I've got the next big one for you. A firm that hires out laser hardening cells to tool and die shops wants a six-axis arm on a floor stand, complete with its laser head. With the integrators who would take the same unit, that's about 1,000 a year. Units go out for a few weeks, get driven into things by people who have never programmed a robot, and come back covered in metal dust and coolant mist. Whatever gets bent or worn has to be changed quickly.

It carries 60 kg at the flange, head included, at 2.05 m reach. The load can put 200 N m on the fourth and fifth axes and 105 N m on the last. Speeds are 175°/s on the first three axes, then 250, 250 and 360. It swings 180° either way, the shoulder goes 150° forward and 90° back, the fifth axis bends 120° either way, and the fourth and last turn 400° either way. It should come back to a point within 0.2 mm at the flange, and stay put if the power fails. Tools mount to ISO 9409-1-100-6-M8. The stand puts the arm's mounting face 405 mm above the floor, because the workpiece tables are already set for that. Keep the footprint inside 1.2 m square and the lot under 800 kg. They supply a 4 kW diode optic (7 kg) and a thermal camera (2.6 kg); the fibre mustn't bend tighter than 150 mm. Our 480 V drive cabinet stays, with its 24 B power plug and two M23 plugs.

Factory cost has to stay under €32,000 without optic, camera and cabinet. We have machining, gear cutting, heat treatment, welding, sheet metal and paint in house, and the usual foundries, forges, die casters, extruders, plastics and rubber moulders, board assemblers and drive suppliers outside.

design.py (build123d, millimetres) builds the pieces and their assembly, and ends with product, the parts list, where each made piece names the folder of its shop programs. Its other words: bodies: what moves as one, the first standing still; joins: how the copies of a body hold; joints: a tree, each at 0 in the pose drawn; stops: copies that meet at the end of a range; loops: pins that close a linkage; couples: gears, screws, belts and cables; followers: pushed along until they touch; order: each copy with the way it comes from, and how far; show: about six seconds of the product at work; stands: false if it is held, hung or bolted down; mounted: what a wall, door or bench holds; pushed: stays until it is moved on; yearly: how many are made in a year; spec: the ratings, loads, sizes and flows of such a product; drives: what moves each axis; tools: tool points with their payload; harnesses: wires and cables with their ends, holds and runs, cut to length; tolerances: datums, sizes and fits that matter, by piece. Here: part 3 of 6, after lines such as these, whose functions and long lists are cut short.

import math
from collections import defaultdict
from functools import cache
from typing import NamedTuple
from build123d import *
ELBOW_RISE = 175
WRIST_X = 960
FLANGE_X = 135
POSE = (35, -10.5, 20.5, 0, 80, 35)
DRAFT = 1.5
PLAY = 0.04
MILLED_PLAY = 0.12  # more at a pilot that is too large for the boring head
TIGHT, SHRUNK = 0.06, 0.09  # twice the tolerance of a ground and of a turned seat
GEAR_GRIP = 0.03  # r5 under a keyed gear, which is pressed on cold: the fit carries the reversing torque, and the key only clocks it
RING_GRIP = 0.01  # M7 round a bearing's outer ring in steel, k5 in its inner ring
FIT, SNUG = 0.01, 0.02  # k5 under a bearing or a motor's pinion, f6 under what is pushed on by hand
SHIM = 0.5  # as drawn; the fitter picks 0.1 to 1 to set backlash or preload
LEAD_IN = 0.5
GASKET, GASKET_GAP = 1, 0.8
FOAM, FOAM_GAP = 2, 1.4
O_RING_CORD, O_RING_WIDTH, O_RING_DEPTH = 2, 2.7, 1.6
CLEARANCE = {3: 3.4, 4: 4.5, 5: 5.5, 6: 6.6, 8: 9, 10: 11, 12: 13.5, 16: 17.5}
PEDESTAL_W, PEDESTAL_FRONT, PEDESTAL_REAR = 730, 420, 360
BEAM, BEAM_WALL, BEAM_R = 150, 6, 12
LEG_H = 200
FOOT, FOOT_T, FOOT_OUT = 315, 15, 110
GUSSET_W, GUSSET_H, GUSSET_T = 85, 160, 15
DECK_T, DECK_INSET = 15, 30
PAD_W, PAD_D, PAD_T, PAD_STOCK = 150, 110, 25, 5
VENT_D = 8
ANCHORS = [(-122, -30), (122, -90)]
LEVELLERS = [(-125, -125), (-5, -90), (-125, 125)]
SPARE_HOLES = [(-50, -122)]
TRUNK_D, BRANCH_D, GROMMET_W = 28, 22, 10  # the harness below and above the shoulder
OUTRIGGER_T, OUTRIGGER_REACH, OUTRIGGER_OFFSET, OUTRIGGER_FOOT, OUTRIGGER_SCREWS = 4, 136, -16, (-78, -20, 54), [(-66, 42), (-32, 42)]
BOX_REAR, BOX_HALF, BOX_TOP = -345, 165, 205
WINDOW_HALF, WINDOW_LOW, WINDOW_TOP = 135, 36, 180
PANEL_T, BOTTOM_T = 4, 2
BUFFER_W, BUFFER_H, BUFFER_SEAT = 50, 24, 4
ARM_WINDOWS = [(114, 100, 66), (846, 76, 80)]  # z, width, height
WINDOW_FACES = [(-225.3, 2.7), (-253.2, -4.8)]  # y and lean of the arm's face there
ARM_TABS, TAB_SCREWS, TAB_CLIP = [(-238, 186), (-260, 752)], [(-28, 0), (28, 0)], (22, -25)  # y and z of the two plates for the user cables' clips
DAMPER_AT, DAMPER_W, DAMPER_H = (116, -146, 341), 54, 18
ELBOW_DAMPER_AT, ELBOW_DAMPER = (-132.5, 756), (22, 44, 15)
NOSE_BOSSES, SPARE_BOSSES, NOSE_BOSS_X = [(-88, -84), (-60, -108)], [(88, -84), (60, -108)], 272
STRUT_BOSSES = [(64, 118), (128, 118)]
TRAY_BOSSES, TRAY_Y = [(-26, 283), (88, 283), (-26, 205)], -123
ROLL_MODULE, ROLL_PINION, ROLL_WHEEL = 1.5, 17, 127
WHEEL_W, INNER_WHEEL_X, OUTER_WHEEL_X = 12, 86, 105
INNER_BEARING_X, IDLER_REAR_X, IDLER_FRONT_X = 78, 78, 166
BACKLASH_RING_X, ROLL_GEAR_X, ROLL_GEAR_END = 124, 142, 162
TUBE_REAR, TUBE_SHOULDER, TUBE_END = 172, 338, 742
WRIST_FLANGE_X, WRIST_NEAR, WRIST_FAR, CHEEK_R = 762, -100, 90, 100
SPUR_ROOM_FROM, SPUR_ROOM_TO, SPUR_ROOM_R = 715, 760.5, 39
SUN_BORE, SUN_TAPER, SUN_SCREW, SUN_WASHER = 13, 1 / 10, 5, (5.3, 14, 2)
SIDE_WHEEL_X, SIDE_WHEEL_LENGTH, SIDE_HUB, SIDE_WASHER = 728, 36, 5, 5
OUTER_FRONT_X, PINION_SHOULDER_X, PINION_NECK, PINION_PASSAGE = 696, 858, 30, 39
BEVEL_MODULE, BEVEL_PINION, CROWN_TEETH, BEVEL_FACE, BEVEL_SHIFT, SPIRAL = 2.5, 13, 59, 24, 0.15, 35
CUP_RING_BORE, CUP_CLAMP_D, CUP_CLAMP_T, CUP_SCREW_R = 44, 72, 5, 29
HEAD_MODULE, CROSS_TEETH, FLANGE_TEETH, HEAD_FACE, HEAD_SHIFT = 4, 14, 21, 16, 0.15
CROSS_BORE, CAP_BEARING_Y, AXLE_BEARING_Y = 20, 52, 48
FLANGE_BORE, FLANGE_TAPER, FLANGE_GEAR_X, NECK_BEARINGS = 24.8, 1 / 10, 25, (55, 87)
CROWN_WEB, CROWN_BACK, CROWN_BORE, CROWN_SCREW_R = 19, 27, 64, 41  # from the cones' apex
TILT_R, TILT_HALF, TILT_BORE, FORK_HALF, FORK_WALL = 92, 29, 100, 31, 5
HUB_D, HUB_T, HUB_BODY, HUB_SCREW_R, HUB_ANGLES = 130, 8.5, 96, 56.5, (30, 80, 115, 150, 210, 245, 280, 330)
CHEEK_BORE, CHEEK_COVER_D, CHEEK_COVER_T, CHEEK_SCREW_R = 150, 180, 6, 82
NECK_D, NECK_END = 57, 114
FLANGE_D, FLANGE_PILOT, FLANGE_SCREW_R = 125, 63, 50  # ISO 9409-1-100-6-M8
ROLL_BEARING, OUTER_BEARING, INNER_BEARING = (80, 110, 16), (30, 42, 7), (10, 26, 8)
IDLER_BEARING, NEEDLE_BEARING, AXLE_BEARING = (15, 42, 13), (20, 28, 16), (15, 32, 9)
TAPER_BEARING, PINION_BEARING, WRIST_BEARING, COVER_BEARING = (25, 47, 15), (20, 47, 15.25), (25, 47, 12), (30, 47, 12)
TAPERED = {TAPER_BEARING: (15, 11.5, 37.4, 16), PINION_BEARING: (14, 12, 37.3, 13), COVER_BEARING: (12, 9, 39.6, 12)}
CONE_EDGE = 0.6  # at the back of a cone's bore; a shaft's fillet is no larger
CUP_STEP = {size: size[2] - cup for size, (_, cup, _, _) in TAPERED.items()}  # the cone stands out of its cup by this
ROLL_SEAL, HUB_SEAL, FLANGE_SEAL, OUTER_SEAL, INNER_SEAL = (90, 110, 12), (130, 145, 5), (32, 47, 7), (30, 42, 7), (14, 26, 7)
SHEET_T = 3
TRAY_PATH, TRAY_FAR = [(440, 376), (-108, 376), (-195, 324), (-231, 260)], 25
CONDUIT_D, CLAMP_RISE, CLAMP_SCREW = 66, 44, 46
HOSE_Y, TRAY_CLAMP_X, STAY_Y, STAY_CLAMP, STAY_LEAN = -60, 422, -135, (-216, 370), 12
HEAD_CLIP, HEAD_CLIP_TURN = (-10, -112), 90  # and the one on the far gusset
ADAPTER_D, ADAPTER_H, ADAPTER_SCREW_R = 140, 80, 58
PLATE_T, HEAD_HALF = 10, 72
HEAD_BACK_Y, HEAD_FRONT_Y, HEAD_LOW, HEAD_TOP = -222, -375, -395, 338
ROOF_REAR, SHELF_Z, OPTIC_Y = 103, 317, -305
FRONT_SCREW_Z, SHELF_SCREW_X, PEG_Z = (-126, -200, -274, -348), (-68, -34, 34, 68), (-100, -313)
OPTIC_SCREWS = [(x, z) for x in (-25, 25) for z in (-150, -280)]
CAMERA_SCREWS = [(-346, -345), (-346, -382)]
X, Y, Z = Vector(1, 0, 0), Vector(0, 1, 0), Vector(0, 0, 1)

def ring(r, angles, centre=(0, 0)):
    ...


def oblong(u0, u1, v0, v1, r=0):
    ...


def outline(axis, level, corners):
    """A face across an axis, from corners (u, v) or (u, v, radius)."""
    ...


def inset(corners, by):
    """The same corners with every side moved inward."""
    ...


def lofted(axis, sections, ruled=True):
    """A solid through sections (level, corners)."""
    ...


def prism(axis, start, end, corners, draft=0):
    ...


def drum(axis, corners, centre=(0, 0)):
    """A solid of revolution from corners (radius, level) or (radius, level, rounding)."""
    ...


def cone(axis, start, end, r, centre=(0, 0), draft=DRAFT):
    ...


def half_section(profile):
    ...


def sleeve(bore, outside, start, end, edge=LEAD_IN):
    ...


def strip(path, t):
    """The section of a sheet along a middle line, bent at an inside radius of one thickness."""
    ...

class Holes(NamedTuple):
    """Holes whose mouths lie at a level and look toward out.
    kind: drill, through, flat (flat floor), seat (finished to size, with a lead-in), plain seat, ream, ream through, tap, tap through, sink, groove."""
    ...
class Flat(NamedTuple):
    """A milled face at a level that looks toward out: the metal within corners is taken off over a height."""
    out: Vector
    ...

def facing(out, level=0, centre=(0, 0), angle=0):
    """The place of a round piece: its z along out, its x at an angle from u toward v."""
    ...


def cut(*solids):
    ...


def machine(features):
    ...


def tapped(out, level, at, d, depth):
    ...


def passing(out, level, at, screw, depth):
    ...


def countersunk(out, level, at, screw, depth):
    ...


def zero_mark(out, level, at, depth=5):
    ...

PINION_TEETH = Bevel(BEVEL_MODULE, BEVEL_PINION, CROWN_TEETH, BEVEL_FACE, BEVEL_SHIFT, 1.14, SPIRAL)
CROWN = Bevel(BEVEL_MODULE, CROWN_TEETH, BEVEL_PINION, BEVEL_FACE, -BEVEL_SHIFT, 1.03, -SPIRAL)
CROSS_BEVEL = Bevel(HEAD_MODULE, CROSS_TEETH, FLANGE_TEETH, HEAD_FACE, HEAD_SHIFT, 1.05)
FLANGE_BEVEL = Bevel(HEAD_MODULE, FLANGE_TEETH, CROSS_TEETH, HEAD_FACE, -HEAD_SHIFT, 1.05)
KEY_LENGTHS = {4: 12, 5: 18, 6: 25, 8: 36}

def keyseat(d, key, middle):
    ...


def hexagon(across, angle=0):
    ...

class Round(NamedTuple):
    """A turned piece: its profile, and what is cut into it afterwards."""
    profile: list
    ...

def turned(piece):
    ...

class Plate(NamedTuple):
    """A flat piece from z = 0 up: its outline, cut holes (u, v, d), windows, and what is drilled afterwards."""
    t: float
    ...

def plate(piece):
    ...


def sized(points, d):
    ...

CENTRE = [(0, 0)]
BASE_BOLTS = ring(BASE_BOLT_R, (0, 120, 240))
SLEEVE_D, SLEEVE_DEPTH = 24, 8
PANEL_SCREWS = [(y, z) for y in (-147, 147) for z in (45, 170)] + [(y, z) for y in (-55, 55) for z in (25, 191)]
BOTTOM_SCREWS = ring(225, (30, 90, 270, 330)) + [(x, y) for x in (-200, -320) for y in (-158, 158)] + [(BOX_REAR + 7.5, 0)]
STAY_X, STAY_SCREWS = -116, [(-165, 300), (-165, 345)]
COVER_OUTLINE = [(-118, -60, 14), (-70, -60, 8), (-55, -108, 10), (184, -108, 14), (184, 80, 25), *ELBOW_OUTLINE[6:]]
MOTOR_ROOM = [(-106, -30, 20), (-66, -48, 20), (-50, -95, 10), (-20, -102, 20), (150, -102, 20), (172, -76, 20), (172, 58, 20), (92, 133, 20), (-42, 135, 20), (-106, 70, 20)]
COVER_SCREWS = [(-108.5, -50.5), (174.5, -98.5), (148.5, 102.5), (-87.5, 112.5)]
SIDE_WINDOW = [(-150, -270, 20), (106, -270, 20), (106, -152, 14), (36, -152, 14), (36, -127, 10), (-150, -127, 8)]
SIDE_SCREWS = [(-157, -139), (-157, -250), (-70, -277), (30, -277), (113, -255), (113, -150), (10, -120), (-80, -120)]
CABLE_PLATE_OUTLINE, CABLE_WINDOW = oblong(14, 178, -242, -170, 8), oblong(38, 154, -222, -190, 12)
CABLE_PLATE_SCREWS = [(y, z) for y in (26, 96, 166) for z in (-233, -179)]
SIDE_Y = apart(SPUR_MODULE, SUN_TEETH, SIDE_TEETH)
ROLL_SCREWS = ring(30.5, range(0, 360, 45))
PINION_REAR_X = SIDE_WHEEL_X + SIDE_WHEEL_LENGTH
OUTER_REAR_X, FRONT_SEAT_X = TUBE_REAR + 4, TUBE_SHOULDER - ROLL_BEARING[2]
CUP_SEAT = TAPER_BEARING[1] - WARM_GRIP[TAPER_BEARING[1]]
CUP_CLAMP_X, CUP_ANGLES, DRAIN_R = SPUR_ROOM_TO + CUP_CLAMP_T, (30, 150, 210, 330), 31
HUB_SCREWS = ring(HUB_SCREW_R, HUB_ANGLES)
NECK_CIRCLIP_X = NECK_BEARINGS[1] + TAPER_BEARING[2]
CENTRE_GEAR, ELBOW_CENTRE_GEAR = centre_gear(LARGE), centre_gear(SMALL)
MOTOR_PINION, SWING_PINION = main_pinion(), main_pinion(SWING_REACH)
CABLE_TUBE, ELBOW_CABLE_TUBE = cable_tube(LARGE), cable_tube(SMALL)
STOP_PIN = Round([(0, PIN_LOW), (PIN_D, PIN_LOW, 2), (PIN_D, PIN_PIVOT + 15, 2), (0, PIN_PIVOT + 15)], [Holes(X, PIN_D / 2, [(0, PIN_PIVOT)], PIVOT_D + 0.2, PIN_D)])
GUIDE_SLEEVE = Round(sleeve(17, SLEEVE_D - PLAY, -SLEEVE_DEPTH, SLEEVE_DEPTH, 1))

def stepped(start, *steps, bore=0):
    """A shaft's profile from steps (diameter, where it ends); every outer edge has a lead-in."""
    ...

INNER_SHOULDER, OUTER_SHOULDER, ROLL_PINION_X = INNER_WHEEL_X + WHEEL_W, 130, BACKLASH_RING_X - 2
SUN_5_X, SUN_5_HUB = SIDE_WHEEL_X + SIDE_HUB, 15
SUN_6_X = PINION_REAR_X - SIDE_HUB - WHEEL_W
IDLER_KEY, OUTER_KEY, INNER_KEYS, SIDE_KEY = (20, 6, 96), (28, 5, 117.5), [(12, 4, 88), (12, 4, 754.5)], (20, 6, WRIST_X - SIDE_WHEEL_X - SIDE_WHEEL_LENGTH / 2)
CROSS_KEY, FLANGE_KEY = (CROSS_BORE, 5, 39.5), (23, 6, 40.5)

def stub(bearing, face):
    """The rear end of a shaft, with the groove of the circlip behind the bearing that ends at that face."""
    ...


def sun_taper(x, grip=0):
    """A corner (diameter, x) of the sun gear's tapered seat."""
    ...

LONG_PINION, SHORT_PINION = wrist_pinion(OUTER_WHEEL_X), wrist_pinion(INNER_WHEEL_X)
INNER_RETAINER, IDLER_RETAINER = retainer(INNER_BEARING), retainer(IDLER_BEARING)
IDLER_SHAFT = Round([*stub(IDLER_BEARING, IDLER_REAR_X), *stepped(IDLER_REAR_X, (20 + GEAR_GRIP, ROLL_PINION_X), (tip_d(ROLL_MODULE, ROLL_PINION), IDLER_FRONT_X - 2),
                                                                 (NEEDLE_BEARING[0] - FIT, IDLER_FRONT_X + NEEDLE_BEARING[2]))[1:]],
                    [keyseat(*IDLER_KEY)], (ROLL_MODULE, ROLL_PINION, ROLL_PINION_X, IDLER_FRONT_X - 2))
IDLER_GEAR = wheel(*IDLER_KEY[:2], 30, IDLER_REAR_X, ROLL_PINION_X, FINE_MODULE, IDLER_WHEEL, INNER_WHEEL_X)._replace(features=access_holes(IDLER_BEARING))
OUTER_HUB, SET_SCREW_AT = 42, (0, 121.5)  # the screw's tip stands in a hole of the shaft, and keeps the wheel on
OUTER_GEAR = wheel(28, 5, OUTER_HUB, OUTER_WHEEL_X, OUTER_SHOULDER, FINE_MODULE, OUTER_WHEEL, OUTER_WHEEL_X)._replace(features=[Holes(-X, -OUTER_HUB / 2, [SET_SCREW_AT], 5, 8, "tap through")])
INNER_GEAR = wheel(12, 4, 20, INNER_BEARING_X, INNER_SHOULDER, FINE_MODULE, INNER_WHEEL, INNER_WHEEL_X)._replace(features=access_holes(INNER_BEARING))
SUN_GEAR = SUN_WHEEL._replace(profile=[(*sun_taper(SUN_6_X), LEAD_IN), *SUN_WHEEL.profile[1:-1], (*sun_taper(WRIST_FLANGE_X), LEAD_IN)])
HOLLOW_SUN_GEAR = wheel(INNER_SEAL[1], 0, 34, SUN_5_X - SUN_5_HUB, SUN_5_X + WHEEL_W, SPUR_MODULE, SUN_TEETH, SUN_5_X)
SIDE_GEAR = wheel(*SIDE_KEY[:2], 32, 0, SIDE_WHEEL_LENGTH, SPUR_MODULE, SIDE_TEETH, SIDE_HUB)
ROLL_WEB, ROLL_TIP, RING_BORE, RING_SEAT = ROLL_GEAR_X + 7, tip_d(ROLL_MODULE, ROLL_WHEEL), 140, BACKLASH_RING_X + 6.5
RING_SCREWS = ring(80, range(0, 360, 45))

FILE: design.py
ROLL_GEAR = Round([(OUTER_SEAL[1], ROLL_WEB, LEAD_IN), (130, ROLL_WEB), (130, ROLL_GEAR_X - 5, LEAD_IN), (RING_BORE - PLAY, ROLL_GEAR_X - 5, LEAD_IN), (RING_BORE - PLAY, ROLL_GEAR_X),
                   (ROLL_TIP, ROLL_GEAR_X, LEAD_IN), (ROLL_TIP, ROLL_GEAR_END, LEAD_IN), (92, ROLL_GEAR_END), (92, TUBE_REAR, LEAD_IN), (OUTER_BEARING[1] - PLAY, TUBE_REAR),
                   (OUTER_BEARING[1] - PLAY, OUTER_REAR_X, LEAD_IN), (38, OUTER_REAR_X), (38, ROLL_WEB + OUTER_SEAL[2]), (OUTER_SEAL[1], ROLL_WEB + OUTER_SEAL[2])],
                  [passing(Z, TUBE_REAR, ROLL_SCREWS, 8, TUBE_REAR - ROLL_WEB), Holes(Z, ROLL_GEAR_END, RING_SCREWS, 6, ROLL_GEAR_END - ROLL_GEAR_X, "tap through")],
                  (ROLL_MODULE, ROLL_WHEEL, ROLL_GEAR_X, ROLL_GEAR_END))
BACKLASH_RING = Round([(RING_BORE, RING_SEAT, LEAD_IN), (172, RING_SEAT), (172, BACKLASH_RING_X, LEAD_IN), *sleeve(RING_BORE, ROLL_TIP, BACKLASH_RING_X, ROLL_GEAR_X)[1:]],
                      [passing(Z, ROLL_GEAR_X, RING_SCREWS, 6, ROLL_GEAR_X - RING_SEAT)],
                      (ROLL_MODULE, ROLL_WHEEL, BACKLASH_RING_X, ROLL_GEAR_X))
INNER_SEAL_X = SUN_5_X + WHEEL_W - INNER_SEAL[2]
OUTER_SHAFT = Round(stepped(OUTER_WHEEL_X, (28 + GEAR_GRIP, OUTER_SHOULDER), (30 + FIT, OUTER_REAR_X + OUTER_BEARING[2]), (32, OUTER_FRONT_X), (30 + FIT, SUN_5_X - SUN_5_HUB),
                            (INNER_SEAL[1] + TIGHT, INNER_SEAL_X), bore=18), [keyseat(*OUTER_KEY), Holes(-X, -14, [SET_SCREW_AT], 5.2, 7)])
# taper and journal end short of gear and bearing, so that the washer bears on these alone
SUN_SEAT, SUN_WASHER_X = (SUN_6_X - 1, WRIST_FLANGE_X - 0.5), WRIST_FLANGE_X + INNER_BEARING[2]
INNER_END = SUN_WASHER_X - 0.5
INNER_SHAFT = Round([*stub(INNER_BEARING, INNER_BEARING_X), *stepped(INNER_BEARING_X, (12 + GEAR_GRIP, INNER_SHOULDER), (16, SUN_5_X))[1:-1],
                     (INNER_SEAL[0], SUN_5_X), (INNER_SEAL[0], SUN_SEAT[0] - LEAD_IN), sun_taper(SUN_SEAT[0], FIT), (*sun_taper(SUN_SEAT[1], FIT), 0.3),
                     (INNER_BEARING[0] - FIT, SUN_SEAT[1]), (INNER_BEARING[0] - FIT, INNER_END, LEAD_IN), (0, INNER_END)],
                    [*[keyseat(*key) for key in INNER_KEYS], tapped(Z, INNER_END, CENTRE, SUN_SCREW, 9)])

# with a load factor of 1.5 the spiral flanks of axis 5 bear 1030 MPa at the load's 200 N m, 1250 at the rated and 1530 at the peak torque
# the bevel pinion's z runs rearward from the apex on axis 5
PINION_THREAD = (WRIST_X - SIDE_WHEEL_X + 2.5, WRIST_X - SIDE_WHEEL_X + 22)
PINION_FRONT_X, PINION_SHIM_X = PINION_SHOULDER_X - TAPER_BEARING[2], PINION_REAR_X + TAPERED[PINION_BEARING][0]
BEVEL_SHAFT = Round([(0, PINION_TEETH.rim()[1][1]), *PINION_TEETH.rim()[1:3], (PINION_NECK, 75),
                     *stepped(75, (PINION_NECK, WRIST_X - PINION_SHOULDER_X), (25 + FIT, WRIST_X - PINION_FRONT_X), (24.5, WRIST_X - PINION_SHIM_X - SHIM), (20 + FIT, WRIST_X - PINION_REAR_X - 1),
                              (20 - FIT, WRIST_X - SIDE_WHEEL_X - 1), (9.4, PINION_THREAD[0]), (12, PINION_THREAD[1]))[2:]], [keyseat(*SIDE_KEY)])


def crown_screws(turn=0):
    return ring(CROWN_SCREW_R, [turn + a for a in range(0, 360, 30)])


def taper(x, grip=0):
    """A corner (diameter, x) of the flange gear's tapered seat."""
    return FLANGE_BORE + grip - (NECK_BEARINGS[0] - x) * FLANGE_TAPER, x


FAR_CROWN_ANGLE = 180 + 360 / CROWN_TEETH
CROSS_ANGLE = (180 - POSE[5] * FLANGE_TEETH) / CROSS_TEETH
CROWN_GEAR = Round([(CROWN_BORE, CROWN_WEB, LEAD_IN), (CROWN.rim()[1][0], CROWN_WEB), (*CROWN.rim()[1], 0.5), CROWN.rim()[2], (CROWN.rim()[2][0], CROWN_BACK, 1), (CROWN_BORE, CROWN_BACK, LEAD_IN)],
                   countersunk(Z, CROWN_BACK, crown_screws(), 6, CROWN_BACK - CROWN_WEB))
CROSS_PINION = Round([(CROSS_BORE, CROSS_BEVEL.rim()[1][1], LEAD_IN), *CROSS_BEVEL.rim()[1:3], (CROSS_BEVEL.rim()[2][0], 42.5), (48, 46.5), (31, 46.5), (31, CAP_BEARING_Y - SHIM, LEAD_IN),
                      (CROSS_BORE, CAP_BEARING_Y - SHIM, LEAD_IN)], keyway=CROSS_KEY[:2])
# the flange gear slides on cold; the end screw draws it the last 0.3 up its taper and against the bearing, and three threads take a puller
FLANGE_WEB, FLANGE_WASHER, PULLER_R = 35.5, 5, 21.5
FLANGE_GEAR = Round([(*taper(FLANGE_GEAR_X), LEAD_IN), (51, FLANGE_GEAR_X), (58, FLANGE_BEVEL.rim()[1][1]), *FLANGE_BEVEL.rim()[1:3], (FLANGE_BEVEL.rim()[2][0], 30), (76, FLANGE_WEB), (36, FLANGE_WEB),
                     (36, NECK_BEARINGS[0], LEAD_IN), (*taper(NECK_BEARINGS[0]), LEAD_IN)],
                    [Holes(-Z, FLANGE_GEAR_X, ring(PULLER_R, (60, 180, 300)), 6, FLANGE_WEB - FLANGE_GEAR_X, "tap through")], keyway=FLANGE_KEY[:2])
CROWN_SEAT = SIDE_Y + CROWN_WEB - SHIM
CROWN_SHIM = Plate(SHIM, oblong(-HUB_BODY / 2, HUB_BODY / 2, -HUB_BODY / 2, HUB_BODY / 2, HUB_BODY / 2), [(0, 0, CROWN_BORE + 0.5), *sized(crown_screws(), CLEARANCE[6])])
NEAR_BEARING, FAR_BEARING = -WRIST_NEAR - TAPER_BEARING[2], WRIST_FAR - COVER_BEARING[2]
AXLE_END, CAP_END, HUB_FACE = AXLE_BEARING_Y + AXLE_BEARING[2], CAP_BEARING_Y + WRIST_BEARING[2], TILT_HALF + HUB_T
HUB_FLANGE = [(63, AXLE_BEARING_Y), (94, TILT_HALF - 1), (94, TILT_HALF - 3, LEAD_IN), (TILT_BORE - PLAY, TILT_HALF - 3, LEAD_IN), (TILT_BORE - PLAY, TILT_HALF),
              (HUB_D, TILT_HALF, 1), (HUB_D, HUB_FACE, LEAD_IN), (HUB_BODY, HUB_FACE)]
HUB_HOLES = countersunk(Z, HUB_FACE, HUB_SCREWS, 6, HUB_T)
TILT_HUB = Round([(0, AXLE_END + 2), (26, AXLE_END + 2), (26, AXLE_END), (AXLE_BEARING[1] - RING_GRIP, AXLE_END), (AXLE_BEARING[1] - RING_GRIP, AXLE_BEARING_Y, LEAD_IN), *HUB_FLANGE,
                  *stepped(HUB_FACE, (HUB_BODY, CROWN_SEAT), (CROWN_BORE - PLAY, CROWN_SEAT + 8), (32, NEAR_BEARING), (25 + FIT, -WRIST_NEAR))[2:]],
                 [*HUB_HOLES, tapped(Z, CROWN_SEAT, crown_screws(POSE[4]), 6, 14)])
BEARING_CAP = Round([(41, AXLE_BEARING_Y, LEAD_IN), *HUB_FLANGE, (HUB_BODY, 55, 5), (62, 55), (62, CAP_END, 1), (WRIST_BEARING[1] - RING_GRIP, CAP_END, LEAD_IN),
                     (WRIST_BEARING[1] - RING_GRIP, CAP_BEARING_Y), (41, CAP_BEARING_Y)], HUB_HOLES)
CROSS_SHAFT = Round(stepped(-AXLE_END, (15 - FIT, 1 - AXLE_BEARING_Y), (18, 26), (CROSS_BORE + GEAR_GRIP, CAP_BEARING_Y + 0.5), (25 + FIT, CAP_END), (32, CAP_END + 2), (HUB_BODY, CROWN_SEAT),
                            (CROWN_BORE - PLAY, CROWN_SEAT + 3.5), (36, FAR_BEARING), (COVER_BEARING[0] + 2 * FIT, WRIST_FAR)),  # m5 under the cone
                    [keyseat(*CROSS_KEY), Holes(Z, CROWN_SEAT, crown_screws(-POSE[4] - CROSS_ANGLE - FAR_CROWN_ANGLE), 6, 8, "tap through")])
FLANGE_SCREWS, FLANGE_DOWEL = ring(FLANGE_SCREW_R, range(0, 360, 60)), [(0, FLANGE_SCREW_R)]
TOOL_FLANGE = Round([(0, FLANGE_GEAR_X + 1), (*taper(FLANGE_GEAR_X + 1, GEAR_GRIP), LEAD_IN), taper(NECK_BEARINGS[0], GEAR_GRIP), (25 + FIT, NECK_BEARINGS[0] + 1), (25 + FIT, NECK_CIRCLIP_X),
                     (FLANGE_SEAL[0], NECK_CIRCLIP_X, LEAD_IN), (FLANGE_SEAL[0], NECK_END + 2),
                     (NECK_D, NECK_END + 2), (FLANGE_D - 5, NECK_END + 5), (FLANGE_D, NECK_END + 8), (FLANGE_D, FLANGE_X, LEAD_IN), (FLANGE_PILOT, FLANGE_X, LEAD_IN),
                     (FLANGE_PILOT, FLANGE_X - 6), (0, FLANGE_X - 6)],
                    [keyseat(*FLANGE_KEY), tapped(-Z, FLANGE_GEAR_X + 1, CENTRE, 10, 18), Holes(Z, FLANGE_X, FLANGE_SCREWS, 8, 19, "tap through"), Holes(Z, FLANGE_X, FLANGE_DOWEL, 8, 10, "ream"),
                     zero_mark(Y, FLANGE_D / 2, (0, FLANGE_X - 6.5), 3)])
# the two spacers of the neck are faced as a pair, so that the end screw gives the bearings their preload and no more
NECK_SPACER = Round(sleeve(41, TAPER_BEARING[1] - 0.2, NECK_BEARINGS[0] + TAPER_BEARING[2], NECK_BEARINGS[1]))
FLANGE_SPACER = Round(sleeve(TAPER_BEARING[0] + 0.2, 31, NECK_BEARINGS[0] + TAPER_BEARING[2], NECK_BEARINGS[1]))
PINION_SPACER = Round(sleeve(41, PINION_BEARING[1] - 0.2, PINION_REAR_X + PINION_BEARING[2], PINION_FRONT_X))
# each pair stands back to back, and its cups are held by their narrow faces, clear of the cages: the ring on the housing's shoulder is faced to set the gear's depth,
# the one behind the neck's circlip to leave no play, and the spigot of a clamp to nip its stack by 0.05
CUP_RING = Round(sleeve(CUP_RING_BORE, TAPER_BEARING[1] - 0.1, 0, CUP_STEP[TAPER_BEARING], 0.1))
PINION_CUP_X = PINION_REAR_X + CUP_STEP[PINION_BEARING]
CUP_CLAMP = Round([(CUP_RING_BORE, SPUR_ROOM_TO, LEAD_IN), (CUP_CLAMP_D, SPUR_ROOM_TO, LEAD_IN), (CUP_CLAMP_D, CUP_CLAMP_X, LEAD_IN), (PINION_BEARING[1] - 0.1, CUP_CLAMP_X),
                   (PINION_BEARING[1] - 0.1, PINION_CUP_X, 0.3), (CUP_RING_BORE, PINION_CUP_X)],
                  [*countersunk(-Z, SPUR_ROOM_TO, ring(CUP_SCREW_R, CUP_ANGLES), 5, CUP_CLAMP_T), Holes(-Z, SPUR_ROOM_TO, ring(DRAIN_R, (90, 270)), 6, CUP_CLAMP_T)])
COVER_RING, COVER_SPIGOT, COVER_GROOVE = 146, CHEEK_BORE - MILLED_PLAY, (CHEEK_BORE - 2 * O_RING_DEPTH, -5, O_RING_WIDTH - 5)
COVER_WEB, COVER_BOSS, CAGE_ROOM = -7, -11, (40, 2)
CHEEK_SCREWS = ring(CHEEK_SCREW_R, range(0, 360, 45))
# the cover carries a bearing of axis 5 in a web of 11; z runs outward from the cheek's face
WRIST_COVER = Round([(0, CAGE_ROOM[1]), CAGE_ROOM, (CAGE_ROOM[0], SHIM), (CUP_SEAT, SHIM), (CUP_SEAT, COVER_BOSS, LEAD_IN), (56, COVER_BOSS), (63, COVER_WEB), (COVER_SPIGOT, COVER_WEB, 1),
                     (COVER_SPIGOT, COVER_GROOVE[1]), COVER_GROOVE[:2], COVER_GROOVE[::2], (COVER_SPIGOT, COVER_GROOVE[2]), (COVER_SPIGOT, 0), (CHEEK_COVER_D, 0, LEAD_IN), (CHEEK_COVER_D, CHEEK_COVER_T, 1.5),
                     (132, CHEEK_COVER_T), (127, CHEEK_COVER_T - 2), (48, CHEEK_COVER_T - 2), (45, CHEEK_COVER_T - 0.5), (0, CHEEK_COVER_T - 0.5)],
                    [*countersunk(Z, CHEEK_COVER_T, CHEEK_SCREWS, 5, CHEEK_COVER_T), Holes(Z, CHEEK_COVER_T - 0.5, CENTRE, 3, 0, "sink")])
ADAPTER_SCREWS = ring(ADAPTER_SCREW_R, (30, 150, 210, 330))
ADAPTER_SEAT = -16
TOOL_ADAPTER = Round([(50, -ADAPTER_H, 1), (ADAPTER_D, -ADAPTER_H, 1), (ADAPTER_D, 0, 2), (FLANGE_PILOT - PLAY, 0), (FLANGE_PILOT - PLAY, 5, LEAD_IN), (50, 5, LEAD_IN)],
                     [Holes(-Z, -ADAPTER_H, FLANGE_SCREWS, 15, ADAPTER_H + ADAPTER_SEAT, "flat"), tapped(-Z, -ADAPTER_H, ADAPTER_SCREWS, 8, 18), passing(Z, 0, FLANGE_SCREWS, 8, -ADAPTER_SEAT),
                      Holes(Z, 0, [(0, -FLANGE_SCREW_R)], 8, 11, "ream")])


def make_bevel_shaft():
    with BuildPart() as part:
        add(turned(BEVEL_SHAFT))
        cut(*PINION_TEETH.gaps(0.5))
    return part.part


def make_crown_gear():
    with BuildPart() as part:
        add(turned(CROWN_GEAR))
        cut(*CROWN.gaps())
    return part.part


def make_cross_pinion():
    with BuildPart() as part:
        add(turned(CROSS_PINION))
        cut(*CROSS_BEVEL.gaps(0.5))
    return part.part


def make_flange_gear():
    with BuildPart() as part:
        add(turned(FLANGE_GEAR))
        cut(*FLANGE_BEVEL.gaps(0.5))
    return part.part


def make_centre_gear():
    return turned(CENTRE_GEAR)


def make_elbow_centre_gear():
    return turned(ELBOW_CENTRE_GEAR)


def make_motor_pinion():
    return turned(MOTOR_PINION)


def make_swing_pinion():
    return turned(SWING_PINION)


def make_cable_tube():
    return turned(CABLE_TUBE)


def make_elbow_cable_tube():
    return turned(ELBOW_CABLE_TUBE)


def make_stop_pin():
    return turned(STOP_PIN)


def make_guide_sleeve():
    return turned(GUIDE_SLEEVE)


def make_long_pinion():
    return turned(LONG_PINION)


def make_short_pinion():
    return turned(SHORT_PINION)


def make_idler_shaft():
    return turned(IDLER_SHAFT)


def make_idler_gear():
    return turned(IDLER_GEAR)


def make_outer_gear():
    return turned(OUTER_GEAR)


def make_inner_gear():
    return turned(INNER_GEAR)


def make_sun_gear():
    return turned(SUN_GEAR)


def make_hollow_sun_gear():
    return turned(HOLLOW_SUN_GEAR)


def make_side_gear():
    return turned(SIDE_GEAR)


def make_roll_gear():
    return turned(ROLL_GEAR)


def make_backlash_ring():
    return turned(BACKLASH_RING)


def make_outer_shaft():
    return turned(OUTER_SHAFT)


def make_inner_shaft():
    return turned(INNER_SHAFT)


def make_tilt_hub():
    return turned(TILT_HUB)


def make_bearing_cap():
    return turned(BEARING_CAP)


def make_cross_shaft():
    return turned(CROSS_SHAFT)


def make_tool_flange():
    with BuildPart() as part:
        add(turned(TOOL_FLANGE))
        shoulder = part.edges().filter_by(GeomType.CIRCLE).filter_by_position(Axis.Z, NECK_CIRCLIP_X - 0.1, NECK_CIRCLIP_X + 0.1)
        fillet(shoulder.sort_by(SortBy.RADIUS)[0], CONE_EDGE)
    return part.part


def make_neck_spacer():
    return turned(NECK_SPACER)


def make_flange_spacer():
    return turned(FLANGE_SPACER)


def make_pinion_spacer():
    return turned(PINION_SPACER)


def make_cup_ring():
    return turned(CUP_RING)


def make_cup_clamp():
    return turned(CUP_CLAMP)


def make_inner_retainer():
    return plate(INNER_RETAINER)


def make_idler_retainer():
    return plate(IDLER_RETAINER)


def make_wrist_cover():
    return turned(WRIST_COVER)


def make_tool_adapter():
    return turned(TOOL_ADAPTER)


DAMPER_SEAT, ELBOW_DAMPER_SEAT = 11, 3


def screw_well(seat, height):
    return drum(Z, [(0, 0), (3.3, 0), (3.5, seat), (6.5, seat), (7, height), (0, height)])


def make_damper():
    foot = oblong(-DAMPER_W / 2, DAMPER_W / 2, -DAMPER_W / 2, DAMPER_W / 2, 7)
    with BuildPart() as part:
        add(lofted(Z, [(0, foot), (7, inset(foot, 0.5)), (DAMPER_H, oblong(-13, 13, -13, 13, 7))]))
        cut(screw_well(DAMPER_SEAT, DAMPER_H))
    return part.part


# 90 Shore A, with 16 of stroke over its screw: the drive's peak and the loaded arm press it in by 13, and it takes up 0.5 kJ
def make_shoulder_buffer():
    foot = oblong(-BUFFER_W / 2, BUFFER_W / 2, -BUFFER_W / 2, BUFFER_W / 2, 7)
    with BuildPart() as part:
        add(lofted(Z, [(0, foot), (8, inset(foot, 0.5)), (BUFFER_H, oblong(-19, 19, -19, 19, 7))]))
        cut(screw_well(BUFFER_SEAT, BUFFER_H))
    return part.part


def make_elbow_damper():
    width, length, height = ELBOW_DAMPER
    foot = oblong(-width / 2, width / 2, -length / 2, length / 2, 4)
    with BuildPart() as part:
        add(lofted(Z, [(0, foot), (9, inset(foot, 0.5)), (height, oblong(-10, 10, -11, 11, 4))]))
        cut(screw_well(ELBOW_DAMPER_SEAT, height))
    return part.part


CAP_BRIM, CAP_DEPTHS, CAP_GRIP, CAP_BEAD = 2, (9, 12.5), 0.4, 1.1


def window_cap(k):
    """A hollow rubber plug; z runs from its face into the arm. Its brim leans with the arm's face, its skirt follows the window, and a bead snaps behind the wall."""
    (_, width, height), (_, lean), wall = ARM_WINDOWS[k], WINDOW_FACES[k], CAP_DEPTHS[k]

    def window(depth, more):
        shift = depth * math.tan(math.radians(lean))
        return CAP_BRIM + depth, inset(oblong(-width / 2, width / 2, shift - height / 2, shift + height / 2, 30), -more)
    with BuildPart() as part:
        add(prism(Z, 0, *window(0, CAP_BRIM), DRAFT))
        add(lofted(Z, [window(0, CAP_GRIP), window(wall, CAP_GRIP), window(wall + 0.2, CAP_BEAD), window(wall + 1.5, CAP_BEAD), window(wall + 4, -0.4)]))
        cut(lofted(Z, [window(0.4, -2), window(wall + 4, -1.6)]))
    return part.part


def make_lower_cap():
    return window_cap(0)


def make_upper_cap():
    return window_cap(1)


# ================================================================ pedestal
PEDESTAL_D = PEDESTAL_FRONT + PEDESTAL_REAR
BEAM_VENT = Holes(-Z, -BEAM / 2, CENTRE, VENT_D, BEAM_WALL + 1)
LEG_VENT = Holes(-Y, -BEAM / 2, [(-45, LEG_H - 45)], VENT_D, BEAM_WALL + 1)
FOOT_PLATE = Plate(FOOT_T, oblong(-FOOT / 2, FOOT / 2, -FOOT / 2, FOOT / 2, 25), sized(ANCHORS + SPARE_HOLES, 18), [], [Holes(Z, FOOT_T, LEVELLERS, 12, FOOT_T, "tap through")])
GUSSET = Plate(GUSSET_T, [(10, 0), (GUSSET_W, 0), (GUSSET_W, 18), (20, GUSSET_H), (0, GUSSET_H), (0, 10)])
DECK = Plate(DECK_T, inset(oblong(-PEDESTAL_W / 2, PEDESTAL_W / 2, -PEDESTAL_FRONT, PEDESTAL_REAR, 5), DECK_INSET), [(y, -x, 22) for x, y in BASE_BOLTS])  # holes for the tap to run out
PAD = Plate(PAD_T, oblong(-PAD_W / 2, PAD_W / 2, -40, PAD_D - 40, 3), [], [], [Flat(Z, PAD_T, oblong(-140, 140, -140, 140), PAD_STOCK), Holes(Z, PAD_T, CENTRE, 16, PAD_T, "tap through")])
GUIDE_PAD = PAD._replace(corners=oblong(-55, 55, -55, 55, 3), features=[*PAD.features, Holes(Z, PAD_T, CENTRE, SLEEVE_D, SLEEVE_DEPTH, "seat", rough=14)])

def square_tube(axis, start, end):
    section = oblong(-BEAM / 2, BEAM / 2, -BEAM / 2, BEAM / 2, BEAM_R)
    add(prism(axis, start, end, section))
    cut(prism(axis, start, end, inset(section, BEAM_WALL)))


def mitred_beam(length):
    with BuildPart() as part:
        square_tube(X, -length / 2, length / 2)
        for side in (-1, 1):
            cut(prism(Z, -BEAM, BEAM, [(side * (length / 2 + 1), -BEAM / 2 - 1), (side * (length / 2 + 1), BEAM), (side * (length / 2 - 1.5 * BEAM), BEAM)]))
        machine([BEAM_VENT])
    return part.part


def make_cross_beam():
    return mitred_beam(PEDESTAL_W)


def make_side_beam():
    return mitred_beam(PEDESTAL_D)


def make_leg():
    with BuildPart() as part:
        square_tube(Z, 0, LEG_H)
        machine([LEG_VENT])
    return part.part


# ================================================================ covers, panel and boards
PANEL_OUTLINE = oblong(-157, 157, 15, 200, 8)
BOARD_W, MEASURING_H, BRAKE_H, BOARD_T, STANDOFF_H = 120, 76, 56, 1.6, 14
MEASURING_AT, BRAKE_AT = (66, 136), (-66, 146)
BUTTONS = [(-40 + 16 * k, 12) for k in range(6)]
POWER_AT, POWER_W, POWER_H, POWER_HOLES = (-66, 72), 112, 36, (65, 16)
ROUND_SOCKETS, SOCKET_HOLES = [(28, 64), (66, 64)], (11.3, 11.3)
BATTERY_AT, EARTH_STUD_AT, GUARD_AT = (110, 66), (-124, 104), (BRAKE_AT[0], BRAKE_AT[1] + BUTTONS[0][1])


def board_holes(height, centre=(0, 0)):
    return [(centre[0] + u * (BOARD_W / 2 - 5), centre[1] + v * (height / 2 - 5)) for u in (-1, 0, 1) for v in (-1, 1)]


def corner_holes(centre, u, v):
    return [(centre[0] + s * u, centre[1] + t * v) for s in (-1, 1) for t in (-1, 1)]


STANDOFFS = board_holes(MEASURING_H, MEASURING_AT) + board_holes(BRAKE_H, BRAKE_AT)
POWER_SCREWS = corner_holes(POWER_AT, *POWER_HOLES)
SOCKET_SCREWS = [p for at in ROUND_SOCKETS for p in corner_holes(at, *SOCKET_HOLES)]
BATTERY_SCREWS = [(BATTERY_AT[0] + u, BATTERY_AT[1]) for u in (-14, 14)]
GUARD_SCREWS = [(GUARD_AT[0] + u, GUARD_AT[1]) for u in (-54, 54)] + corner_holes(GUARD_AT, 22, 13)
# the brake buttons lie behind a rubber skin, at the bottom of a slot, where nothing presses them by chance
BUTTON_SKIN = Plate(GASKET, oblong(GUARD_AT[0] - 60, GUARD_AT[0] + 60, GUARD_AT[1] - 19, GUARD_AT[1] + 19, 6), sized(GUARD_SCREWS, CLEARANCE[3]))
BUTTON_GUARD = BUTTON_SKIN._replace(t=SHEET_T, windows=[oblong(GUARD_AT[0] - 48, GUARD_AT[0] + 48, GUARD_AT[1] - 8, GUARD_AT[1] + 8, 6)])
CONNECTOR_PANEL = Plate(PANEL_T, PANEL_OUTLINE, sized(PANEL_SCREWS, 6.6) + sized(ROUND_SOCKETS, 21) + sized([(BRAKE_AT[0] + u, BRAKE_AT[1] + v) for u, v in BUTTONS], 12.5),
                        [oblong(POWER_AT[0] - POWER_W / 2, POWER_AT[0] + POWER_W / 2, POWER_AT[1] - POWER_H / 2, POWER_AT[1] + POWER_H / 2, 2)],
                        [Holes(Z, PANEL_T, STANDOFFS, 4.2, PANEL_T), Holes(Z, PANEL_T, [EARTH_STUD_AT], 5, PANEL_T), Holes(Z, PANEL_T, POWER_SCREWS, 4, PANEL_T, "tap through"),
                         Holes(Z, PANEL_T, SOCKET_SCREWS + BATTERY_SCREWS + GUARD_SCREWS, 3, PANEL_T, "tap through")])
PANEL_GASKET = Plate(GASKET, PANEL_OUTLINE, sized(PANEL_SCREWS, 6.6), [oblong(-WINDOW_HALF, WINDOW_HALF, WINDOW_LOW, WINDOW_TOP, 14)])
BOTTOM_HALF = [(232, 232, 231), (-48, 232, 100), (-94, 212, 4), (-94, 198, 4), (-121, 198, 10), (-163, 165, 10), (BOX_REAR + 1, 165, 10)]
BOTTOM_PLATE = Plate(BOTTOM_T, BOTTOM_HALF + [(x, -y, r) for x, y, r in BOTTOM_HALF[::-1]], sized(BOTTOM_SCREWS, 5.5))
BOTTOM_GASKET = BOTTOM_PLATE._replace(t=FOAM)
SIDE_OUTLINE = inset(SIDE_WINDOW, -13)
SIDE_OUTLINE[2] = (*SIDE_OUTLINE[2][:2], 8)  # squarer than the others, for the screw beside it
SIDE_COVER = Plate(SHEET_T, SIDE_OUTLINE, sized(SIDE_SCREWS, 5.5))
SIDE_GASKET = SIDE_COVER._replace(t=GASKET, windows=[SIDE_WINDOW])
REAR_GASKET = Plate(GASKET, COVER_OUTLINE, sized(COVER_SCREWS, 6.6), [MOTOR_ROOM])


def board(height):
    return Plate(BOARD_T, oblong(-BOARD_W / 2, BOARD_W / 2, -height / 2, height / 2), sized(board_holes(height), 3.2))


MEASURING_BOARD, BRAKE_BOARD = board(MEASURING_H), board(BRAKE_H)

# ================================================================ cable brackets and tray
DISTRIBUTOR_AT, CLINCH_D = (92, -206), 8.7
DISTRIBUTOR_SCREWS = [(DISTRIBUTOR_AT[0] + u, DISTRIBUTOR_AT[1]) for u in (-44, 44)]
CABLE_PLATE = Plate(SHEET_T, CABLE_PLATE_OUTLINE, sized(CABLE_PLATE_SCREWS, 5.5), [], [Holes(Z, SHEET_T, DISTRIBUTOR_SCREWS, CLINCH_D, SHEET_T)])
CABLE_GASKET = Plate(GASKET, CABLE_PLATE_OUTLINE, sized(CABLE_PLATE_SCREWS, 5.5), [CABLE_WINDOW])
BRACKET_CLIP = (-88, -124)
NOSE_BRACKET = Plate(SHEET_T, [(-102, -72, 6), (-102, -166, 4), (7, -166, 4), (7, -140, 8), (-80, -72, 8)], sized(NOSE_BOSSES + [(-60, -157), (-10, -157)], 6.6), [],
                     [Holes(Z, SHEET_T, [BRACKET_CLIP], CLINCH_D, SHEET_T)])
CLAMP_TAB = Plate(SHEET_T, [(-36, 9, 7), (-36, -35, 4), (36, -35, 4), (36, 9, 7), (20, 9, 7), (20, -14, 4), (-20, -14, 4), (-20, 9, 7)], sized(TAB_SCREWS, 6.6), [],
                  [Holes(Z, SHEET_T, [TAB_CLIP], 6, SHEET_T, "tap through")])
TRAY_Z = TRAY_PATH[0][1]
TRAY_NEAR = TRAY_Y + SHEET_T
TRAY_FLANGE = [(-42, TRAY_Z - 10), (-42, 190, 4), (110, 190, 4), (110, 350, 4), (TRAY_PATH[0][0], 350, 4), (TRAY_PATH[0][0], TRAY_Z - 10)]
TRAY_RELIEF = oblong(TRAY_FLANGE[0][0] - 4, TRAY_FLANGE[0][0], TRAY_Y - 5, TRAY_NEAR + 4, 2)
CLAMP_SCREWS = [(0, -CLAMP_SCREW), (0, CLAMP_SCREW)]
TRAY_TAIL = Vector(*TRAY_PATH[-1]) - Vector(*TRAY_PATH[-2])
TRAY_CLAMPS = [Pos(TRAY_CLAMP_X, HOSE_Y, TRAY_Z + SHEET_T / 2),
               Pos(TRAY_PATH[-2][0], HOSE_Y, TRAY_PATH[-2][1]) * Rot(0, -math.degrees(math.atan(TRAY_TAIL.Y / TRAY_TAIL.X)), 0) * Pos(-TRAY_TAIL.length / 2, 0, SHEET_T / 2)]
STRUT_TOP, STRUT_FLANGE, STRUT_END = TRAY_Z - ELBOW_RISE - SHEET_T / 2, (-30, 22), NOSE_BOSS_X + 34
STRUT_LEG = [(STRUT_FLANGE[0], STRUT_TOP - 12), (STRUT_FLANGE[0], 126, 4), (55, 106, 4), (146, 106, 6), (138, 148, 10), (76, 182, 10), (STRUT_FLANGE[1], STRUT_TOP - 12)]
STRUT_SCREWS = [(STRUT_END - 12, y) for y in (-17, 10)]
STAY_FOOT, STAY_END = (284, 362), -186
STAY_LEG = [(STAY_X - 15, STAY_FOOT[0]), (-275, 356, 8), (-266, 410, 8), (-180, 402, 20), (STAY_X - 15, STAY_FOOT[1])]  # passes 15 over the base with the arm right back
STAY_CLAMP_AT = facing(-Y, STAY_Y, STAY_CLAMP, 90 - STAY_LEAN)


def clip_centre(d):
    return Vector(d / 2 + 9, 0, d / 2 + 3)


OUTRIGGER_Z, OUTRIGGER_CLIP = clip_centre(BRANCH_D).Z, (OUTRIGGER_OFFSET - clip_centre(BRANCH_D).X, OUTRIGGER_REACH)
OUTRIGGER_LEG = [(OUTRIGGER_FOOT[0], 24), (OUTRIGGER_FOOT[1], 24), (OUTRIGGER_FOOT[1], OUTRIGGER_REACH + 12, 6), (OUTRIGGER_CLIP[0] - 14, OUTRIGGER_REACH + 12, 6)]


def clamp_holes(at):
    return [at * hole for hole in passing(Z, 0, CLAMP_SCREWS, 6, SHEET_T).solids()]


def make_conduit_tray():
    side = TRAY_Y - SHEET_T / 2
    with BuildPart() as part:
        add(prism(Y, TRAY_NEAR, TRAY_FAR, strip(TRAY_PATH, SHEET_T)))
        add(prism(X, TRAY_FLANGE[0][0], TRAY_PATH[0][0], strip([(TRAY_NEAR + 5, TRAY_Z), (side, TRAY_Z), (side, TRAY_Z - 10)], SHEET_T)))
        add(prism(Y, TRAY_Y - SHEET_T, TRAY_Y, TRAY_FLANGE))
        cut(prism(Z, TRAY_Z - 5, TRAY_Z + 5, TRAY_RELIEF))
        machine([passing(Y, TRAY_Y, TRAY_BOSSES, 8, SHEET_T), passing(Z, TRAY_Z + SHEET_T / 2, STRUT_SCREWS, 6, SHEET_T)])
        for at in TRAY_CLAMPS:
            cut(*clamp_holes(at))
    return part.part


def make_tray_strut():
    x, z = NOSE_BOSS_X + SHEET_T / 2, STRUT_TOP - SHEET_T / 2
    with BuildPart() as part:
        add(prism(Y, *STRUT_FLANGE, strip([(STRUT_END, z), (x, z), (x, STRUT_LEG[0][1])], SHEET_T)))
        add(prism(X, NOSE_BOSS_X, NOSE_BOSS_X + SHEET_T, STRUT_LEG))
        machine([passing(-X, NOSE_BOSS_X, STRUT_BOSSES, 6, SHEET_T), Holes(Z, STRUT_TOP, STRUT_SCREWS, CLINCH_D, SHEET_T)])
    return part.part


def make_conduit_stay():
    x, y = STAY_X - SHEET_T / 2, STAY_Y + SHEET_T / 2
    with BuildPart() as part:
        add(prism(Z, *STAY_FOOT, strip([(x, STAY_END), (x, y), (STAY_LEG[0][0], y)], SHEET_T)))
        add(prism(Y, STAY_Y, STAY_Y + SHEET_T, STAY_LEG))
        machine([passing(X, STAY_X, STAY_SCREWS, 8, SHEET_T)])
        cut(*clamp_holes(STAY_CLAMP_AT))
    return part.part


def make_cable_outrigger():
    """Its foot stands on y = 0, and its leg runs along the axis."""
    (left, right, top), middle = OUTRIGGER_FOOT, OUTRIGGER_T / 2
    with BuildPart() as part:
        add(prism(X, left, right, strip([(middle, top), (middle, OUTRIGGER_Z + middle), (OUTRIGGER_LEG[0][1], OUTRIGGER_Z + middle)], OUTRIGGER_T)))
        add(prism(Z, OUTRIGGER_Z, OUTRIGGER_Z + OUTRIGGER_T, OUTRIGGER_LEG))
        machine([passing(Y, OUTRIGGER_T, OUTRIGGER_SCREWS, 6, OUTRIGGER_T), Holes(-Z, OUTRIGGER_Z, [OUTRIGGER_CLIP], CLINCH_D, OUTRIGGER_T)])
    return part.part


# ================================================================ laser head; the origin is the middle of the tool flange
INNER_HALF = HEAD_HALF - PLATE_T
CHANNEL_REAR = HEAD_BACK_Y - PLATE_T
MAST_SIDE = [(HEAD_HALF, HEAD_LOW, 2), (HEAD_HALF, -ADAPTER_H, 5), (37, -43, 5), (37, 260, 5), (82, 306, 5), (82, HEAD_TOP, 2)]
MAST = MAST_SIDE + [(-x, z, r) for x, z, r in MAST_SIDE[::-1]]
FRONT_SCREWS = [(s * (HEAD_HALF - PLATE_T / 2 - 4), z) for s in (-1, 1) for z in FRONT_SCREW_Z] + [(x, SHELF_Z + PLATE_T / 2) for x in SHELF_SCREW_X]
SIDE_PLATE_X = HEAD_HALF - 4
FITTING_Y = OPTIC_Y - 26  # ahead of the fibre's socket, toward where the conduit leans, so that the fibre bends on 150 or more
FITTING_SCREWS = [(s * 54, FITTING_Y) for s in (-1, 1)]
HEAD_FRONT_PLATE = Plate(PLATE_T, MAST, [], [], [passing(Z, PLATE_T, FRONT_SCREWS, 5, PLATE_T), passing(Z, PLATE_T, [(0, z) for z in PEG_Z], 8, PLATE_T)])
HEAD_BACK_PLATE = Plate(PLATE_T, MAST, [], [], [passing(Z, PLATE_T, OPTIC_SCREWS, 6, PLATE_T)])
HEAD_SIDE_PLATE = Plate(PLATE_T, oblong(HEAD_FRONT_Y, CHANNEL_REAR, HEAD_LOW, -ADAPTER_H - 3), [], [],
                        [tapped(-X, HEAD_FRONT_Y, [(z, PLATE_T / 2) for z in FRONT_SCREW_Z], 5, 12), Holes(Z, PLATE_T, CAMERA_SCREWS, 6, PLATE_T, "tap through")])
HEAD_ROOF = Plate(PLATE_T, oblong(-INNER_HALF, INNER_HALF, HEAD_BACK_Y, ROOF_REAR), [(0, 0, 50)], [], [passing(Z, PLATE_T, ADAPTER_SCREWS, 8, PLATE_T)])
HEAD_GUSSET = Plate(PLATE_T, [(ROOF_REAR, -ADAPTER_H, 2), (ROOF_REAR, -113, 5), (-160, -320, 5), (HEAD_BACK_Y, -320), (HEAD_BACK_Y, -ADAPTER_H)], [], [], [Holes(Z, PLATE_T, [HEAD_CLIP], 6, PLATE_T, "tap through")])
HEAD_SHELF = Plate(PLATE_T, oblong(-78, 78, HEAD_FRONT_Y, CHANNEL_REAR), [(0, FITTING_Y, CONDUIT_D + 4)], [],
                   [tapped(-Y, HEAD_FRONT_Y, [(x, PLATE_T / 2) for x in SHELF_SCREW_X], 5, 12), Holes(Z, PLATE_T, FITTING_SCREWS, 6, PLATE_T, "tap through")])
SHELF_BRACE = Plate(PLATE_T, [(CHANNEL_REAR, SHELF_Z), (CHANNEL_REAR - 36, SHELF_Z), (CHANNEL_REAR - 36, SHELF_Z - 12, 3), (CHANNEL_REAR - 10, SHELF_Z - 110, 3), (CHANNEL_REAR, SHELF_Z - 110)])
PARKING_PEG = Round([(0, 0), (24, 0, LEAD_IN), (24, 12), (56, 12, 2), (56, 24, 2), (0, 24)], [tapped(-Z, 0, CENTRE, 8, 13)])


def make_parking_peg():
    return turned(PARKING_PEG)


def make_crown_shim():
    return plate(CROWN_SHIM)


def make_button_skin():
    return plate(BUTTON_SKIN)


def make_button_guard():
    return plate(BUTTON_GUARD)


def make_foot_plate():
    return plate(FOOT_PLATE)


def make_gusset():
    return plate(GUSSET)


def make_deck():
    return plate(DECK)


def make_pad():
    return plate(PAD)


def make_guide_pad():
    return plate(GUIDE_PAD)


def make_connector_panel():
    return plate(CONNECTOR_PANEL)


def make_panel_gasket():
    return plate(PANEL_GASKET)


def make_bottom_plate():
    return plate(BOTTOM_PLATE)


def make_bottom_gasket():
    return plate(BOTTOM_GASKET)


def make_side_cover():
    return plate(SIDE_COVER)


def make_side_gasket():
    return plate(SIDE_GASKET)


def make_rear_gasket():
    return plate(REAR_GASKET)


def make_measuring_board():
    return plate(MEASURING_BOARD)


def make_brake_board():
    return plate(BRAKE_BOARD)


def make_cable_plate():
    return plate(CABLE_PLATE)


def make_cable_gasket():
    return plate(CABLE_GASKET)


def make_nose_bracket():
    return plate(NOSE_BRACKET)


def make_clamp_tab():
    return plate(CLAMP_TAB)


def make_head_front_plate():
    return plate(HEAD_FRONT_PLATE)


def make_head_back_plate():
    return plate(HEAD_BACK_PLATE)


def make_head_side_plate():
    return plate(HEAD_SIDE_PLATE)


def make_head_roof():
    return plate(HEAD_ROOF)


def make_head_gusset():
    return plate(HEAD_GUSSET)


def make_head_shelf():
    return plate(HEAD_SHELF)


def make_shelf_brace():
    return plate(SHELF_BRACE)


# ================================================================ standard parts
SOCKET_HEADS = {3: (5.5, 2.5), 4: (7, 3), 5: (8.5, 4), 6: (10, 5), 8: (13, 6), 10: (16, 8), 12: (18, 10)}  # across, key
HEX_HEADS = {5: (8, 3.5), 6: (10, 4), 12: (18, 7.5), 16: (24, 10)}  # across flats, high


def shank(d, length):
    return [(d, -length, min(0.12 * d, 0.6)), (0, -length)]


def socket_screw(d, length, standard="ISO4762"):
    across, key = SOCKET_HEADS[d]
    head = {"ISO4762": [(0, d), (across, d, 0.1 * d), (across, 0), (d, 0)], "ISO10642": [(0, 0), (2.24 * d, 0), (d, -0.62 * d)],
            "ISO7380": [(0, 0.55 * d), (0.8 * d, 0.55 * d), (1.55 * d, 0.24 * d), (1.75 * d, 0.08 * d), (1.75 * d, 0), (d, 0)]}[standard]
    deep = standard == "ISO4762"
    with BuildPart() as part:
        revolve(half_section(head + shank(d, length)), Axis.Z)
        extrude(outline(Z, head[0][1], hexagon(key if deep else 0.6 * d)), (0.55 if deep else 0.35) * d, dir=-Z, mode=Mode.SUBTRACT)
    return part.part


def set_screw(d, length):
    with BuildPart() as part:
        add(pin(d, -length, 0))
        extrude(outline(Z, 0, hexagon(d / 2)), 0.7 * d, dir=-Z, mode=Mode.SUBTRACT)
    return part.part


def hex_body(across, high):
    add(prism(Z, 0, high, hexagon(across)))
    revolve(half_section([(0, 0), (1.16 * across, 0, 0.085 * across), (1.16 * across, high, 0.085 * across), (0, high)]), Axis.Z, mode=Mode.INTERSECT)


def hex_bolt(d, length):
    with BuildPart() as part:
        hex_body(*HEX_HEADS[d])
        revolve(half_section([(0, 0), (d, 0), *shank(d, length)]), Axis.Z)
    return part.part


def nut(d, high, collar=0):
    with BuildPart() as part:
        hex_body(HEX_HEADS[d][0], high)
        if collar:
            add(cone(Z, high, high + collar, 0.7 * d, draft=18))
        Hole(d / 2)
    return part.part


def clinch_nut():
    return turned(Round([(6, -0.9), (CLINCH_D, -0.9), (CLINCH_D, 0), (11, 0), (11, 4), (6, 4)]))


def washer(bore, outside, t):
    return turned(Round([(bore, 0), (outside, 0), (outside, t), (bore, t)]))


def pin(d, start, end):
    return turned(Round([(0, start), (d, start, 0.1 * d), (d, end, 0.1 * d), (0, end)]))


def parallel_key(width):
    with BuildPart() as part:
        extrude(outline(X, 0, oblong(-width / 2, width / 2, -KEY_LENGTHS[width] / 2, KEY_LENGTHS[width] / 2, width / 2)), width, dir=X)
    return part.part


def inner_ring(bore, outside, width):
    return turned(Round(sleeve(bore, bore + 0.32 * (outside - bore), 0, width, 0.3)))
